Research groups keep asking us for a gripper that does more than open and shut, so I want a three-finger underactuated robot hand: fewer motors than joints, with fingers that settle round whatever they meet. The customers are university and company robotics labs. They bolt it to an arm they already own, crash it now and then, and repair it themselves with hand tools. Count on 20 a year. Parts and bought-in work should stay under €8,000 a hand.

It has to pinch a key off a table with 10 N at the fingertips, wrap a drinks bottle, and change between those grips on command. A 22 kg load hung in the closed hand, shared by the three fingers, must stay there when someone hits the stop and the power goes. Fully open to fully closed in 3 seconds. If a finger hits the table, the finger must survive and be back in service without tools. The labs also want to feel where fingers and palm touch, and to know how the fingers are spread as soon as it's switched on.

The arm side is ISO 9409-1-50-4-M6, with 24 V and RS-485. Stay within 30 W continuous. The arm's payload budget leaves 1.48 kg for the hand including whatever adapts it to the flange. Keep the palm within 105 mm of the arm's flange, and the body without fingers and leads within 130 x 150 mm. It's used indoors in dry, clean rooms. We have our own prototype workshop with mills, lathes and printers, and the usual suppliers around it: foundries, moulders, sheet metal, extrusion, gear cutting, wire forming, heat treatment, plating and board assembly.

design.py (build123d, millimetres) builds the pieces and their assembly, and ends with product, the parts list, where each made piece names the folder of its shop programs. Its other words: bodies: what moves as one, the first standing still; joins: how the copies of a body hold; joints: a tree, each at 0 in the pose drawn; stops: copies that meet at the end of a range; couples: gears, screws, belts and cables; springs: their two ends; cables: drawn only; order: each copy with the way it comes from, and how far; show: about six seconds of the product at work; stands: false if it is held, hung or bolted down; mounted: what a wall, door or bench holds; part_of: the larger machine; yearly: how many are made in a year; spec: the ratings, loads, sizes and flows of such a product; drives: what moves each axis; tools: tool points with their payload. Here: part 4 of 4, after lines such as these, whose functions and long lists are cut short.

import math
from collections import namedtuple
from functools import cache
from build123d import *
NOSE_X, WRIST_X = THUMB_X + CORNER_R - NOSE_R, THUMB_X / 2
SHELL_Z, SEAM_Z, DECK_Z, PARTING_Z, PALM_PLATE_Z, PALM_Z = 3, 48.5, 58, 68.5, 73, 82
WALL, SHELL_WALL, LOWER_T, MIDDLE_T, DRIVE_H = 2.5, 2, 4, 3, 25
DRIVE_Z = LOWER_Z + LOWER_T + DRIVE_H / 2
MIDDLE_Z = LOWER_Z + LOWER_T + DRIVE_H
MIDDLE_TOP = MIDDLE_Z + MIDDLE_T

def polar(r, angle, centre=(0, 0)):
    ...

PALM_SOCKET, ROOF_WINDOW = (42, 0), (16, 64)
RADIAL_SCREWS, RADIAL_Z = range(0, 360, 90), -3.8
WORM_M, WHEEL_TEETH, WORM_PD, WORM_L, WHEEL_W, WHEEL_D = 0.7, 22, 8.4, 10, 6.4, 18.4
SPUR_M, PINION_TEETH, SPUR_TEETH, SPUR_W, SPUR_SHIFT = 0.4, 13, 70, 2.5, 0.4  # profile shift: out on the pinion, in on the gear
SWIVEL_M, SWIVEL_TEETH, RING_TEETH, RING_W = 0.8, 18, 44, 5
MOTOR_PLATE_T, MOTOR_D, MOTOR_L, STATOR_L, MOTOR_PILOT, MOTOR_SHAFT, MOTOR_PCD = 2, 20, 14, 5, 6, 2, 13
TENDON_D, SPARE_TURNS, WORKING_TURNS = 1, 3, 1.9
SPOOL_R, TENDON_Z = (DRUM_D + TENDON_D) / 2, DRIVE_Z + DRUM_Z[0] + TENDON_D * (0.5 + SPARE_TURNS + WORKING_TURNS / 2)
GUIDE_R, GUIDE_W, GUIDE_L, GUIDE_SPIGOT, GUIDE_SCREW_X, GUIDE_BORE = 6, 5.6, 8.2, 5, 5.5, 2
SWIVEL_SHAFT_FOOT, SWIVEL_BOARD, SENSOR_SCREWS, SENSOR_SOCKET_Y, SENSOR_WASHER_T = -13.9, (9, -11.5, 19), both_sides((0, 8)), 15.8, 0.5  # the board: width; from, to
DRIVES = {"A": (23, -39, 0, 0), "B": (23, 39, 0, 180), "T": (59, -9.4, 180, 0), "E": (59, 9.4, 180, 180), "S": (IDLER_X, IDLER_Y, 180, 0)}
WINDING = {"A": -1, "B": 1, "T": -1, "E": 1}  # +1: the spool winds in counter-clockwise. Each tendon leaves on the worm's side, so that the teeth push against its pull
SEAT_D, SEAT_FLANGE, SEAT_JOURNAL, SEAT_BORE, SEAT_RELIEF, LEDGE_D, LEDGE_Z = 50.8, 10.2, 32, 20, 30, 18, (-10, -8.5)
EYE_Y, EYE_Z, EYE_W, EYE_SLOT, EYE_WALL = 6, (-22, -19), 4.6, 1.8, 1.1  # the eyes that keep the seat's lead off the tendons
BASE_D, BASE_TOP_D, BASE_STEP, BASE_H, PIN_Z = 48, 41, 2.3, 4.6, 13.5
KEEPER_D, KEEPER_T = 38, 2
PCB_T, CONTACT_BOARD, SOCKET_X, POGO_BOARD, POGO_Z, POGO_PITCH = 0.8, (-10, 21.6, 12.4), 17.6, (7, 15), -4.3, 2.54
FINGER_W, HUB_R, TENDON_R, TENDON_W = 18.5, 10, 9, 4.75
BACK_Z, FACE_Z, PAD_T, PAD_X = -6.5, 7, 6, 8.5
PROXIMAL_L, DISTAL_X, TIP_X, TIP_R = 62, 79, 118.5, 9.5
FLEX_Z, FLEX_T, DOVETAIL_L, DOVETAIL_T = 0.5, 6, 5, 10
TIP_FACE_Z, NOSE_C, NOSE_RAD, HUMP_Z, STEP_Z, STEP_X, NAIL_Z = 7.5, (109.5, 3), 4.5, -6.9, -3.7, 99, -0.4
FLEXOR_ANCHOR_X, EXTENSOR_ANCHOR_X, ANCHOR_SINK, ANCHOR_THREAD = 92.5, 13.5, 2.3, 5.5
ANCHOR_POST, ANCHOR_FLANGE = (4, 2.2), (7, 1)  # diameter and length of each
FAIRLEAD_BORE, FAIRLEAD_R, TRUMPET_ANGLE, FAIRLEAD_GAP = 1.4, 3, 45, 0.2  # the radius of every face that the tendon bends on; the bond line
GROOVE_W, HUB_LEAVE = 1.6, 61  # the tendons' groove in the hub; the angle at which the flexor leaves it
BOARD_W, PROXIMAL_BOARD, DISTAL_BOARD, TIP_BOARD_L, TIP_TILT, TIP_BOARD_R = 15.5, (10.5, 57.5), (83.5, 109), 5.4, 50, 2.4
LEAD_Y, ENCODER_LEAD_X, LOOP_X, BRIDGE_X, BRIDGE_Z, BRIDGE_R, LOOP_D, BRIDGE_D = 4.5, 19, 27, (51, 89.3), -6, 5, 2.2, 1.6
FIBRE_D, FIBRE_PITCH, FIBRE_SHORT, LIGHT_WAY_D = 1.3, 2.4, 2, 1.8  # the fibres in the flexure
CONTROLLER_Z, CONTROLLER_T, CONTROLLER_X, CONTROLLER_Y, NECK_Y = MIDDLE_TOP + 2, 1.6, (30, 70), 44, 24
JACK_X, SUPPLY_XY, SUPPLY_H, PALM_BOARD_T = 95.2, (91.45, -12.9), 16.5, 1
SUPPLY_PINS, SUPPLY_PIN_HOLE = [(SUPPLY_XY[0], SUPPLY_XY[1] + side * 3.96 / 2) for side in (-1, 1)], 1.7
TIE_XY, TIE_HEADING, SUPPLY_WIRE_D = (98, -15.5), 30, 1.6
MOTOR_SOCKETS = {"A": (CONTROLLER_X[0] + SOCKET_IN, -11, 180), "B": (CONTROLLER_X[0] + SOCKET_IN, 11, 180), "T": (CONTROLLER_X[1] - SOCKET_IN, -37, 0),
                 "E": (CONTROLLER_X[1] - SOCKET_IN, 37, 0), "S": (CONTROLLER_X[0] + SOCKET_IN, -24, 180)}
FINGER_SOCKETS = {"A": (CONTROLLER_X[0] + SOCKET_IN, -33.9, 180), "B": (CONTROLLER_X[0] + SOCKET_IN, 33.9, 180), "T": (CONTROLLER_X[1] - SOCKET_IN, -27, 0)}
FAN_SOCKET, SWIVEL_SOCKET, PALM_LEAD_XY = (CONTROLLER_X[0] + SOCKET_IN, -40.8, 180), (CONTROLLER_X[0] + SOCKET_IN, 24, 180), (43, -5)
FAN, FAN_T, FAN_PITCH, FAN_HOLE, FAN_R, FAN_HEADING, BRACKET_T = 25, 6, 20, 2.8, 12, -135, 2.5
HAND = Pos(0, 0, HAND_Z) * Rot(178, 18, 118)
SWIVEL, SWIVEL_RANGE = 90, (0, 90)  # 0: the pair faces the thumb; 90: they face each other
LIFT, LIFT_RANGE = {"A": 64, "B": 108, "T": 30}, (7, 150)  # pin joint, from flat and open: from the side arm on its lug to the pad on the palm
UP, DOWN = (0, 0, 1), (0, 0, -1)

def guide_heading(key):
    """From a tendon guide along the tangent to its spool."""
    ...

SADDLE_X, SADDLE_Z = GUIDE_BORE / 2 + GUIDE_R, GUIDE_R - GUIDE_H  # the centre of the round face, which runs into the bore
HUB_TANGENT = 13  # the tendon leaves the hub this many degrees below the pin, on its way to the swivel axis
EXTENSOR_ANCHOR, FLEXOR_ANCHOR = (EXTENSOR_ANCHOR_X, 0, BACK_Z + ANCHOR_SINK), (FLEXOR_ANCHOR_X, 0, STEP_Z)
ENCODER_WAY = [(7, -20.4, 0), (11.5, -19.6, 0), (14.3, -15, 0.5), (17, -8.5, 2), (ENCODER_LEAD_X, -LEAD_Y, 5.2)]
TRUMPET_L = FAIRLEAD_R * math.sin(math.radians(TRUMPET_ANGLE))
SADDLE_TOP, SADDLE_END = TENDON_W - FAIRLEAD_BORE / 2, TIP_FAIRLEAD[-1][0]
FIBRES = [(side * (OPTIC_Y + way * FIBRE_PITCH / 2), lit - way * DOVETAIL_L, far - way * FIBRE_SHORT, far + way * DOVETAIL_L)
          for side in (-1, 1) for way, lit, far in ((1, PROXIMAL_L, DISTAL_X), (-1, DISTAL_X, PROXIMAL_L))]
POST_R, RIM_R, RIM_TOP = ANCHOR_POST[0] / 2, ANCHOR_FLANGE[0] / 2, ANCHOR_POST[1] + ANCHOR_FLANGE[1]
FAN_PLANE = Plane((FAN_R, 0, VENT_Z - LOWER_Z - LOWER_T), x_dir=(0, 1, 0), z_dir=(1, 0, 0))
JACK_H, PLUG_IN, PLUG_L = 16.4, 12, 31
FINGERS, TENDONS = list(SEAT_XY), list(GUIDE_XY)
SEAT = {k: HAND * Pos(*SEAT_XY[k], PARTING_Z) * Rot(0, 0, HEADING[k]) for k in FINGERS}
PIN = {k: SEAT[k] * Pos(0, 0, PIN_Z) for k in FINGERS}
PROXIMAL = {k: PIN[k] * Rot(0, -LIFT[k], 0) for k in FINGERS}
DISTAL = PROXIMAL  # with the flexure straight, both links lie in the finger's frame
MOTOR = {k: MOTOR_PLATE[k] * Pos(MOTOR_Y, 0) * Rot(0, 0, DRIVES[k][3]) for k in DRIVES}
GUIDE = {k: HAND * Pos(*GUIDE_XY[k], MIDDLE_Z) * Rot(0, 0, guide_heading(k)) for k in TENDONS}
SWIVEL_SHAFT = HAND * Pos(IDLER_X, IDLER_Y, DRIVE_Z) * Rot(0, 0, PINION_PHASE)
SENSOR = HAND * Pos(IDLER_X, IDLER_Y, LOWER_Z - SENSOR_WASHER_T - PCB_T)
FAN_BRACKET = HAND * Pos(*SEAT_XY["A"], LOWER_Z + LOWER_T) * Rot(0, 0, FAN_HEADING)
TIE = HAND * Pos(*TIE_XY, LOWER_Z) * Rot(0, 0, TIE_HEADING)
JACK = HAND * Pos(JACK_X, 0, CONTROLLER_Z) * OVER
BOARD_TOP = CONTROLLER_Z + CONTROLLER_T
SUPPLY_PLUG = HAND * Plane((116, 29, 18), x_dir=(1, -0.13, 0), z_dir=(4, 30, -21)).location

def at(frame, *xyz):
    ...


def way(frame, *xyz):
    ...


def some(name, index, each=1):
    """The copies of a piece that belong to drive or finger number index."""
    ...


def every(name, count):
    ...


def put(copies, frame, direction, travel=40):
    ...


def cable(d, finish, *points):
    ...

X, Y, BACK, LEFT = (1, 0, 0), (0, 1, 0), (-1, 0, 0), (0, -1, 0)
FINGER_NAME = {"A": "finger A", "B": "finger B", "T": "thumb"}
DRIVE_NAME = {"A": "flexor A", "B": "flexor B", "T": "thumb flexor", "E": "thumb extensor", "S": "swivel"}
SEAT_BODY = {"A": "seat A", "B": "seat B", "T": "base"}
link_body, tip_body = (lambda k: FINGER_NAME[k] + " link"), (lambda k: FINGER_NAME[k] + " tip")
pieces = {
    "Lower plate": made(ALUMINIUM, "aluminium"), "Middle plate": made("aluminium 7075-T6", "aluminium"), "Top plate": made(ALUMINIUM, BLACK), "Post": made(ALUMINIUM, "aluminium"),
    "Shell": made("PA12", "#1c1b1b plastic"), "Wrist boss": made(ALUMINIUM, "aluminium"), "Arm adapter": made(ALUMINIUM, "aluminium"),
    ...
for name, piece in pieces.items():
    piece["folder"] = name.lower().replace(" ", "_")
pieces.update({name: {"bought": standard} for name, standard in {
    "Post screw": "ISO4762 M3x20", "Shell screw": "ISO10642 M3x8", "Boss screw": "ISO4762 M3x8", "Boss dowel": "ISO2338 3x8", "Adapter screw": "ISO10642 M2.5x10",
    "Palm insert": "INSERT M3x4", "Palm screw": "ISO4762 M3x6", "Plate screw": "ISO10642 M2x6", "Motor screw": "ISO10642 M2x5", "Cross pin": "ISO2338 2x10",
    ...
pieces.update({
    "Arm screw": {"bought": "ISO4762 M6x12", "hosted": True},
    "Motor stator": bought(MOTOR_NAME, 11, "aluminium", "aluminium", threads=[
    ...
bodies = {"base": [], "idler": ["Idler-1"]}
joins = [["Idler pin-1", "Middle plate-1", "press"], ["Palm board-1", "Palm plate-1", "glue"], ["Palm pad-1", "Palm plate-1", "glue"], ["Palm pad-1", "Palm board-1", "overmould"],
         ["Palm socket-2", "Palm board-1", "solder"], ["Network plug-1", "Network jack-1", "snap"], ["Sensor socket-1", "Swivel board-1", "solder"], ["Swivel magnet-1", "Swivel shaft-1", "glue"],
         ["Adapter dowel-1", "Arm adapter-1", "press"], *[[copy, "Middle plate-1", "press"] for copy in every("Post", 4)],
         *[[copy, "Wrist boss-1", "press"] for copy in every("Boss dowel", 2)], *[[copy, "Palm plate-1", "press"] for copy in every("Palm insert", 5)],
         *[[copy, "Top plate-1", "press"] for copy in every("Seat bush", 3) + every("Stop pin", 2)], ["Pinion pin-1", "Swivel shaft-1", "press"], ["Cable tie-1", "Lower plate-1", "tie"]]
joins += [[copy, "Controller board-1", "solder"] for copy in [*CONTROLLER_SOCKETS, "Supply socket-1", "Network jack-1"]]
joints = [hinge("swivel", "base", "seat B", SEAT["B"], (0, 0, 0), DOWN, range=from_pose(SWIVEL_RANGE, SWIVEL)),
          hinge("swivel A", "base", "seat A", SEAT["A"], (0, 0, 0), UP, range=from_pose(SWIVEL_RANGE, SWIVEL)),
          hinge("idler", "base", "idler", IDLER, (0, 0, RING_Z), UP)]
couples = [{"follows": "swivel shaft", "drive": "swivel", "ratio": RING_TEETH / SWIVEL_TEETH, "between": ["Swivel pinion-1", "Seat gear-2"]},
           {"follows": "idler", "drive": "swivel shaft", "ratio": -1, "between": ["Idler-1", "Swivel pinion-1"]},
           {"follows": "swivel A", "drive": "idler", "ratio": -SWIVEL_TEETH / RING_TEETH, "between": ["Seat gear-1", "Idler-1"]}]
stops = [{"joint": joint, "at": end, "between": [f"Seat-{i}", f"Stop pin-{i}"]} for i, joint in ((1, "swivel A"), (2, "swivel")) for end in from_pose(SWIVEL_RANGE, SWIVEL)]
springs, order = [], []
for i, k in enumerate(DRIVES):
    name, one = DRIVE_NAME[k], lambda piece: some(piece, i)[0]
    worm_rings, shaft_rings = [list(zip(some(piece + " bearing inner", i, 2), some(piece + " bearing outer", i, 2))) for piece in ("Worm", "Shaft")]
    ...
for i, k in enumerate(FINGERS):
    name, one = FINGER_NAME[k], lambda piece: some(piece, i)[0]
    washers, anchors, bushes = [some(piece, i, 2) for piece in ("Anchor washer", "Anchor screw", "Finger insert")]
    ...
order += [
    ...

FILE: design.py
    # Leads are plugged in as their parts go on. The top is held 60 above its posts while its four leads are plugged in and the tendons are fed up through the seats;
    # it is lowered with both seats turned onto their stop pins, which times them as mirror images
    {"put": ["Lower plate-1"]}, put(every("Sensor washer", 2), HAND, DOWN), put("@swivel board", HAND, DOWN), put(every("Sensor screw", 2), HAND, DOWN),
    *[step for i, k in enumerate(DRIVES) for step in (put(f"@{DRIVE_NAME[k]} drive", HAND, UP), put(some("Lower drive screw", i, 2), HAND, DOWN))],
    put("@fan", FAN_BRACKET, X), put(every("Bracket screw", 2), HAND, UP), put("@middle", HAND, UP), put(every("Upper drive screw", 10), HAND, UP),
    put("Swivel pinion-1", HAND, UP), put("Pinion pin-1", SWIVEL_SHAFT, X, 15), put(every("Board spacer", 5), HAND, UP),
    put("@controller", HAND, UP), put(every("Board screw", 5), HAND, UP), {"put": ["Cable tie-1"], "in_place": "tied"}, put("@top", HAND, UP), put(every("Post screw", 4), HAND, DOWN, 60),
    put("Shell-1", HAND, DOWN, 70), put(every("Shell screw", 4), HAND, DOWN), put("@wrist", HAND, DOWN), put(every("Boss screw", 6), HAND, DOWN),
    *[put(f"@{FINGER_NAME[k]} complete", HAND, UP, 150) for k in FINGERS],
    put("@adapter", HAND, DOWN), *[put(f"Adapter screw-{j + 1}", HAND, (*polar(1, a), 0), 20) for j, a in enumerate(RADIAL_SCREWS)],
    put("Network plug-1", HAND, DOWN, 60), put("Supply plug-1", HAND, X)]


def tendon_from_spool(k):
    """From the drum's last turn, through the guide and up to the middle plate's top."""
    heading, turn, z = guide_heading(k), WINDING[k], TENDON_Z
    wrap = [("base", HAND, (*polar(SPOOL_R, heading - turn * (90 - a), DRIVES[k][:2]), z), (*polar(-1, heading + turn * a), 0)) for a in (120, 60, 0)]
    wrap[0] = (DRIVE_NAME[k] + " shaft", *wrap[0][1:])
    saddle = [((SADDLE_X, 0, z - MIDDLE_Z), BACK), (((GUIDE_BORE - TENDON_D) / 2, 0, SADDLE_Z), UP), ((0, 0, MIDDLE_T), UP)]
    return [*wrap, *[("base", GUIDE[k], *point) for point in saddle]]


def tendon_through_seat(k, guide, to):
    """Straight from the mouth of its guide to a point on the finger."""
    start, end = [(SEAT[k].inverse() * spot).position for spot in (GUIDE[guide] * Pos(0, 0, MIDDLE_T), to)]
    return [(SEAT_BODY[k], SEAT[k], tuple(start + (end - start) * (z - start.Z) / (end.Z - start.Z)), tuple(end - start)) for z in (LEDGE_Z[0] - 12, LEDGE_Z[1], BASE_H)]


def on_hub(body, frame, angle, sense):
    x, z = polar(TENDON_R, angle)
    dx, dz = polar(sense, angle + 90)
    return body, frame, (x, 0, z), (dx, 0, dz)


def flexor(k):
    link, tip, wrap = (link_body(k), PROXIMAL[k]), (tip_body(k), DISTAL[k]), 180 + HUB_TANGENT
    onto_hub = on_hub(SEAT_BODY[k], PIN[k], wrap, -1)
    bend, low, skew = FAIRLEAD_R + TENDON_D / 2, STEP_Z - TENDON_D / 2, POST_R + TENDON_D / 2
    x, z = polar(bend, HUB_LEAVE + 180, (PAD_X + TRUMPET_L, TENDON_W + FAIRLEAD_BORE / 2 + FAIRLEAD_R))
    start, end = SADDLE_END - FAIRLEAD_R, SADDLE_END + TENDON_D / 2
    saddle = [((start, 0, SADDLE_TOP + TENDON_D / 2), X), ((end, 0.4 * skew, SADDLE_TOP - FAIRLEAD_R), (0, 0.2, -1)), ((end, 0.5 * skew, low + bend), (0, 0.2, -1)),
              ((start, 0.9 * skew, low), (-1, 0.2, 0)), ((FLEXOR_ANCHOR_X, skew, low), BACK)]  # it runs aslant over the saddle, to the side of the post
    return cable(TENDON_D, "#d8d8d0 plastic", *tendon_from_spool(k), *tendon_through_seat(k, k, PIN[k] * Pos(onto_hub[2])), onto_hub, on_hub(*link, HUB_LEAVE, -1),
                 (*link, (x, 0, z), on_hub(*link, HUB_LEAVE, -1)[3]), (*link, (PAD_X + TRUMPET_L, 0, TENDON_W + (FAIRLEAD_BORE - TENDON_D) / 2), X),
                 (*link, (PROXIMAL_L, 0, TENDON_W), X), (*tip, (DISTAL_X, 0, TENDON_W), X), *[(*tip, *point) for point in saddle])


EXTENSOR_END = (EXTENSOR_ANCHOR_X - RIM_R - TENDON_D / 2, 0, EXTENSOR_ANCHOR[2] - ANCHOR_POST[1] - 0.3)  # where it leaves the anchor's flange
# Every finger's wide loop is 85 long from its plug to the link's back; the pin joint, fully closed, takes 69 of that. How the slack lies, in the seat's frame
LOOPS = {"A": [((39, 9, 7), (0.7, 0.6, 0.2)), ((47, 24, 18), (-0.4, 0.5, 0.8)), ((33, 22, 28), (-0.6, -0.8, 0.3))], "B": [((43, 2, 27), (-0.3, 0.1, 0.9))],
         "T": [((49, 7, -10), (0, 0.9, -0.4)), ((46, 17, -9), (-0.5, 0.7, 0.6)), ((34, 13, 8), (-0.3, -0.7, 0.7))]}


def fibre(lit, far, y, start, end):
    onward = X if start < end else BACK
    return cable(FIBRE_D, "black plastic", *[(*link, (x, y, FLEX_Z), onward) for link, x in ((lit, start), (lit, start + onward[0] * DOVETAIL_L), (far, end))])


def finger_leads(k):
    link, tip, seat, end = (link_body(k), PROXIMAL[k]), (tip_body(k), DISTAL[k]), (SEAT_BODY[k], SEAT[k]), SOCKET_X + 4.4
    mid, low = (PROXIMAL_L + DISTAL_X) / 2, BRIDGE_Z - 10
    encoder = Edge.make_spline([Vector(*xyz) for xyz in ENCODER_WAY])
    return [
        cable(LOOP_D, "black rubber", (*seat, (end, 0, KEEPER_T + PCB_T + 1.45), X), *[(*seat, xyz, heading) for xyz, heading in LOOPS[k]],
              (*link, (LOOP_X, LEAD_Y, BACK_Z - 1), UP), (*link, (LOOP_X, LEAD_Y, FACE_Z - PCB_T), UP)),
        cable(BRIDGE_D, "black rubber", (*link, (BRIDGE_X[0], LEAD_Y, FACE_Z - PCB_T), DOWN), (*link, (BRIDGE_X[0], LEAD_Y, BRIDGE_Z + BRIDGE_R), DOWN),
              (*link, (BRIDGE_X[0] + BRIDGE_R, LEAD_Y, BRIDGE_Z), X), (*link, (PROXIMAL_L, LEAD_Y, BRIDGE_Z), X), (*link, (mid - 0.5, 7, low), (0.1, 0.1, -1)),
              (*link, (mid + 1, 0, low - 7.5), (0.1, -1, 0)), (*tip, (mid + 0.5, -7, low), (0.1, 0.1, 1)), (*tip, (DISTAL_X, -LEAD_Y, BRIDGE_Z), X),
              (*tip, (BRIDGE_X[1] - BRIDGE_R, -LEAD_Y, BRIDGE_Z), X), (*tip, (BRIDGE_X[1], -LEAD_Y, BRIDGE_Z + BRIDGE_R), UP), (*tip, (BRIDGE_X[1], -LEAD_Y, TIP_FACE_Z - PCB_T), UP)),
        cable(1, "red plastic", *[(*link, tuple(encoder @ (j / 4)), tuple(encoder % (j / 4))) for j in range(5)]),
        cable(0.3, "#c8802a plastic", (*tip, (DISTAL_BOARD[1] - 2, LEAD_Y, TIP_FACE_Z - PCB_T - 0.2), (1, 0, -0.2)), (*tip, (DISTAL_BOARD[1] + 1.8, LEAD_Y, 4.9), (1, 0, -0.8))),
        *[fibre(*((link, tip) if start < end else (tip, link)), y, start, end) for y, start, end, falls in FIBRES]]


def mouth(x, y, facing):
    """Where a lead enters a side-entry socket of the controller."""
    return "base", HAND, (*polar(4.4, facing, (x, y)), BOARD_TOP + 1.45), (*polar(-1, facing), 0)


def motor_lead(k):
    tab, (x, y, facing) = MOTOR_D / 2 + 1.2, MOTOR_SOCKETS[k]
    start = [("base", MOTOR[k], (0, tab, z), DOWN) for z in (0.5 - STATOR_L, -STATOR_L - 1)]
    rise = [("base", HAND, (*polar(9.5, facing, (x, y)), MIDDLE_TOP), UP)] if k != "S" else [("base", HAND, (11, -18, DRIVE_Z + tab), X), ("base", HAND, (20, -18, MIDDLE_TOP), (1, -0.3, 1))]
    return cable(0.6, "#c8802a plastic", *start, *rise, mouth(x, y, facing))


def through(*points):
    """A slack lead in the housing: at each point it heads from the one before to the one after."""
    return [("base", HAND, b, tuple(Vector(c) - Vector(a))) for a, b, c in zip(points, points[1:], points[2:])]


# The slack that lets the top be held clear while the leads are plugged in; it folds into the top plate's pocket. Finger B's is the mirror image of A's
PAIR_SLACK = [(6, -31.75, 46), (10, -28.5, 42), (18, -23.5, 42), (23.5, -20, 47), (27, -15, 52.5), (33, -11, 57), (37, -17, 61), (35, -26, 58), (30, -29, 52.5), (24.5, -30.5, 49), (24.5, -33.5, 45.5), (28.8, -33.9, 45)]
SLACK = {"A": PAIR_SLACK, "B": [(x, -y, z) for x, y, z in PAIR_SLACK],
         "T": [(80, -6, 47), (77, -7.5, 44.8), (69, -11, 47), (58, -11, 50), (48, -13, 57), (44, -25, 59), (50, -32, 55), (60, -30, 52.5), (70, -31, 50.5), (76, -29.5, 48), (75, -27, 45.2), (71, -27, 45)]}
PALM_SLACK = [(0, -5, 50), (0, -1, 55), (0, 14, 55), (0, 30, 55), (0, 35, 58.5), (0, 30, 62), (0, 14, 62), (0, 3.5, 62.5), (0, 0, 67)]


def seat_lead(k):
    seat, side = (SEAT_BODY[k], SEAT[k]), 1 if k == "A" else -1
    eye = [(*seat, (0, side * EYE_Y, z), DOWN) for z in (EYE_Z[1] + 1, EYE_Z[0])]
    return cable(1, "#c8802a plastic", (*seat, (0, 0, POGO_Z - 6.3), DOWN), *eye, *through(*SLACK[k]), mouth(*FINGER_SOCKETS[k]))


def palm_lead(finish, side):
    (x0, y0), (x1, y1) = PALM_LEAD_XY, PALM_SOCKET
    return cable(0.8, finish, ("base", HAND, (x0, y0 + side, BOARD_TOP + 6.3), UP), *through(*[(x1 + side + x, y, z) for x, y, z in PALM_SLACK]), ("base", HAND, (x1, y1 + side, PALM_PLATE_Z - 6.3), UP))


def swivel_lead():
    return cable(1, "#c8802a plastic", ("base", SENSOR, (0, SENSOR_SOCKET_Y, PCB_T + 6.3), UP), *through((-3.5, 23, 13), (3, 19.5, 22), (12, 18.3, 31), (16, 18.3, 39), (22, 21, 44), (29, 24, 45)), mouth(*SWIVEL_SOCKET))


def fan_lead(finish, side):
    x, y, facing = FAN_SOCKET
    return cable(0.8, finish, ("base", FAN_BRACKET, (FAN_R + FAN_T / 2, 5 - side, FAN_PLANE.origin.Z + FAN / 2 + 0.4), BACK), ("base", HAND, (0, side - 44, MIDDLE_TOP + 1.2), (1, 0.2, 0)),
                 ("base", HAND, (18, y + side, MIDDLE_TOP + 1.2), X), mouth(x, y + side, facing))


def supply_lead(finish, side):
    d = SUPPLY_WIRE_D
    return [cable(d, finish, ("base", HAND, (*SUPPLY_PINS[side > 0], CONTROLLER_Z - SUPPLY_H), DOWN), ("base", TIE, (0, 2.6 + 0.85 * side, LOWER_T + d / 2), X),
                  ("base", HAND, (104.5 - 0.7 * side, -3.5 + 0.6 * side, 13), (0.65, 0.75, 0)), ("base", HAND, (111, 4 + side, 18), (0.4, 0.5, 0.8)), ("base", HAND, (114 + side, 15, 25), (0.2, 1, 0)),
                  ("base", SUPPLY_PLUG, (0, 2 * side, 0), UP)),
            cable(d, finish, ("base", SUPPLY_PLUG, (0, 2 * side, 36), UP), ("base", HAND, (118 + side, 53, -13), (-0.2, -0.8, -0.6)), ("base", HAND, (112 + side, 36, -16), (-0.4, -0.9, -0.1)))]

# Rails: 24 V, 1.3 A rated and 4 A at peak, from the arm's supply, through the in-line plug and the red and black leads of 0.5 mm2, to the controller (slow 4 A fuse, reverse diode,
#   and a 400 W suppressor that takes the rotors' braking energy at 30 V); 5 V, 1 A from its step-down converter, for fan, Hall sensors and finger bus; 3.3 V from a regulator on each board with a processor.
# Motors: five three-phase bridges on the controller, 0.8 A peak each; a flat 8-way lead carries each motor's phases and Hall signals. The worms are the brakes.
# Fingers: 5 V through a self-resetting fuse, and a two-wire bus from a channel of its own on the bus switch, by a flat lead to the seat's spring contacts, two series resistors
#   on the contact board, the wide loop to the proximal board, and the small loop to the distal board. The encoder and the optical modules hang on those boards.
# Palm: 5 V and the switch's fourth channel, on a lead of its own. Swivel: an absolute encoder under the swivel shaft; 3.3 V and its pulse-width signal on a flat 3-way lead.
# Fan: a low-side switch on the controller. Host: RS-485 on the network jack.
# The arm's stop cuts the 24 V, and with it all drives; the grasp stays locked, and is let go by hand by taking out the flexors' anchor screws.
# Tendons: braided HMPE line of 1900 N, which keeps some 1300 round the drum and the fairleads. Each is knotted in its wheel's pocket, with 3 spare turns on the drum. Its plain end is threaded
#   through the finger, taken twice round the anchor's post and tied off; with the anchor screw out, it slips off and unties. Turns and knots are not drawn
cables = [
    *[flexor(k) for k in FINGERS],
    cable(TENDON_D, "#d8d8d0 plastic", *tendon_from_spool("E"), *tendon_through_seat("T", "E", PROXIMAL["T"] * Pos(EXTENSOR_END)), (link_body("T"), PROXIMAL["T"], EXTENSOR_END, (1, 0, 1))),
    *[lead for k in FINGERS for lead in finger_leads(k)], *[motor_lead(k) for k in DRIVES], *[seat_lead(k) for k in FINGERS], swivel_lead(),
    *[palm_lead(finish + " plastic", pole - 1.5) for pole, finish in enumerate(("red", "white", "blue", "black"))],
    fan_lead("red plastic", 0.5), fan_lead("black plastic", -0.5),
    *supply_lead("red plastic", -1), *supply_lead("black plastic", 1),
    cable(5, "black rubber", ("base", JACK, (0, 0, JACK_H - PLUG_IN + PLUG_L), UP), ("base", HAND, (101, 11, -8), (0.4, 0.8, -0.5)), ("base", HAND, (108, 28, -17), (0.35, 0.85, -0.4))),
    cable(11, "black rubber", ("base", HAND, (108, 28, -17), (0.35, 0.85, -0.4)), ("base", HAND, (118, 76, -44), (0.15, 0.9, -0.4)))]  # the sleeve round both, on its way up the arm

# 7.7 mN m rated and 19 at stall, 5300 rpm; 5.4 x 22 to the output shaft, at 95 per cent in the spur stage and 41.5 in the greased worm: 144 N rated in the tendon, 355 at stall
GEARING, EFFICIENCY = SPUR_TEETH / PINION_TEETH * WHEEL_TEETH, 0.395


def drive(joint, k, ratio, **more):
    i = list(DRIVES).index(k)
    rated, peak = [round(torque * GEARING * EFFICIENCY * ratio, 2) for torque in (0.0077, 0.019)]
    return {"joint": joint, "by": some("Motor stator", i) + some("Motor rotor", i), "rated": rated, "peak": peak, "speed": round(5300 * 6 / GEARING / ratio), **more}


def pose(swivel, pair, thumb, pair_tips, thumb_tip):
    lifts, bends = {"A": pair, "B": pair, "T": thumb}, {"A": pair_tips, "B": pair_tips, "T": thumb_tip}
    return {"swivel": swivel - SWIVEL, **{FINGER_NAME[k]: lifts[k] - LIFT[k] for k in FINGERS}, **{FINGER_NAME[k] + " tip": bends[k] for k in FINGERS}}


product = {
    "name": "Three-finger underactuated robot hand", "yearly": 20, "pieces": pieces, "bodies": bodies, "joins": joins, "joints": joints, "couples": couples,
    "stops": stops, "springs": springs, "cables": cables, "order": order,
    "drives": [drive("finger A", "A", TENDON_R / SPOOL_R), drive("finger B", "B", TENDON_R / SPOOL_R), drive("thumb", "E", TENDON_R / SPOOL_R),
               drive("thumb tip", "T", (TENDON_W - FLEX_Z) / SPOOL_R, **{"with": "thumb"}), drive("swivel", "S", RING_TEETH / SWIVEL_TEETH)],
    "tools": [{"on": "Palm pad-1", "at": at(HAND, WRIST_X, 0, PALM_Z), "payload_kg": 22},
              *[{"on": f"Distal pad-{i + 1}", "at": at(DISTAL[k], NOSE_C[0], 0, TIP_FACE_Z + PAD_T), "payload_kg": 1} for i, k in enumerate(FINGERS)]],
    "show": [{"move": pose(90, 93, 28, 17, 6), "seconds": 0.6},
             {"move": pose(90, 35, 30, 3, 2), "seconds": 1}, {"move": pose(0, 35, 30, 3, 2), "seconds": 1.1},
             {"move": pose(0, 85, 85, 8, 8), "seconds": 0.9}, {"move": pose(0, 88, 88, 60, 60), "seconds": 0.6},
             {"move": pose(45, 55, 55, 4, 4), "seconds": 1}, {"move": pose(45, 88, 92, 20, 25), "seconds": 0.8}],
    "stands": False, "mounted": ["Arm adapter-1"], "part_of": "robot arm",
    "spec": {"grams": 1350 + 130, "volts": 24, "watts": 30, "mates": [["Arm adapter-1", "PCD 50"]],  # the hand, and the adapter with its screws
             # A third of the 22 kg on each finger, as a bar that hangs in the closed hand bears on it
             "loads": [{"on": f"Distal pad-{i + 1}", "newtons": 72, "way": way(DISTAL[k], *DOWN), "at": at(DISTAL[k], FLEXOR_ANCHOR_X, 0, TIP_FACE_Z + PAD_T)} for i, k in enumerate(FINGERS)]}}
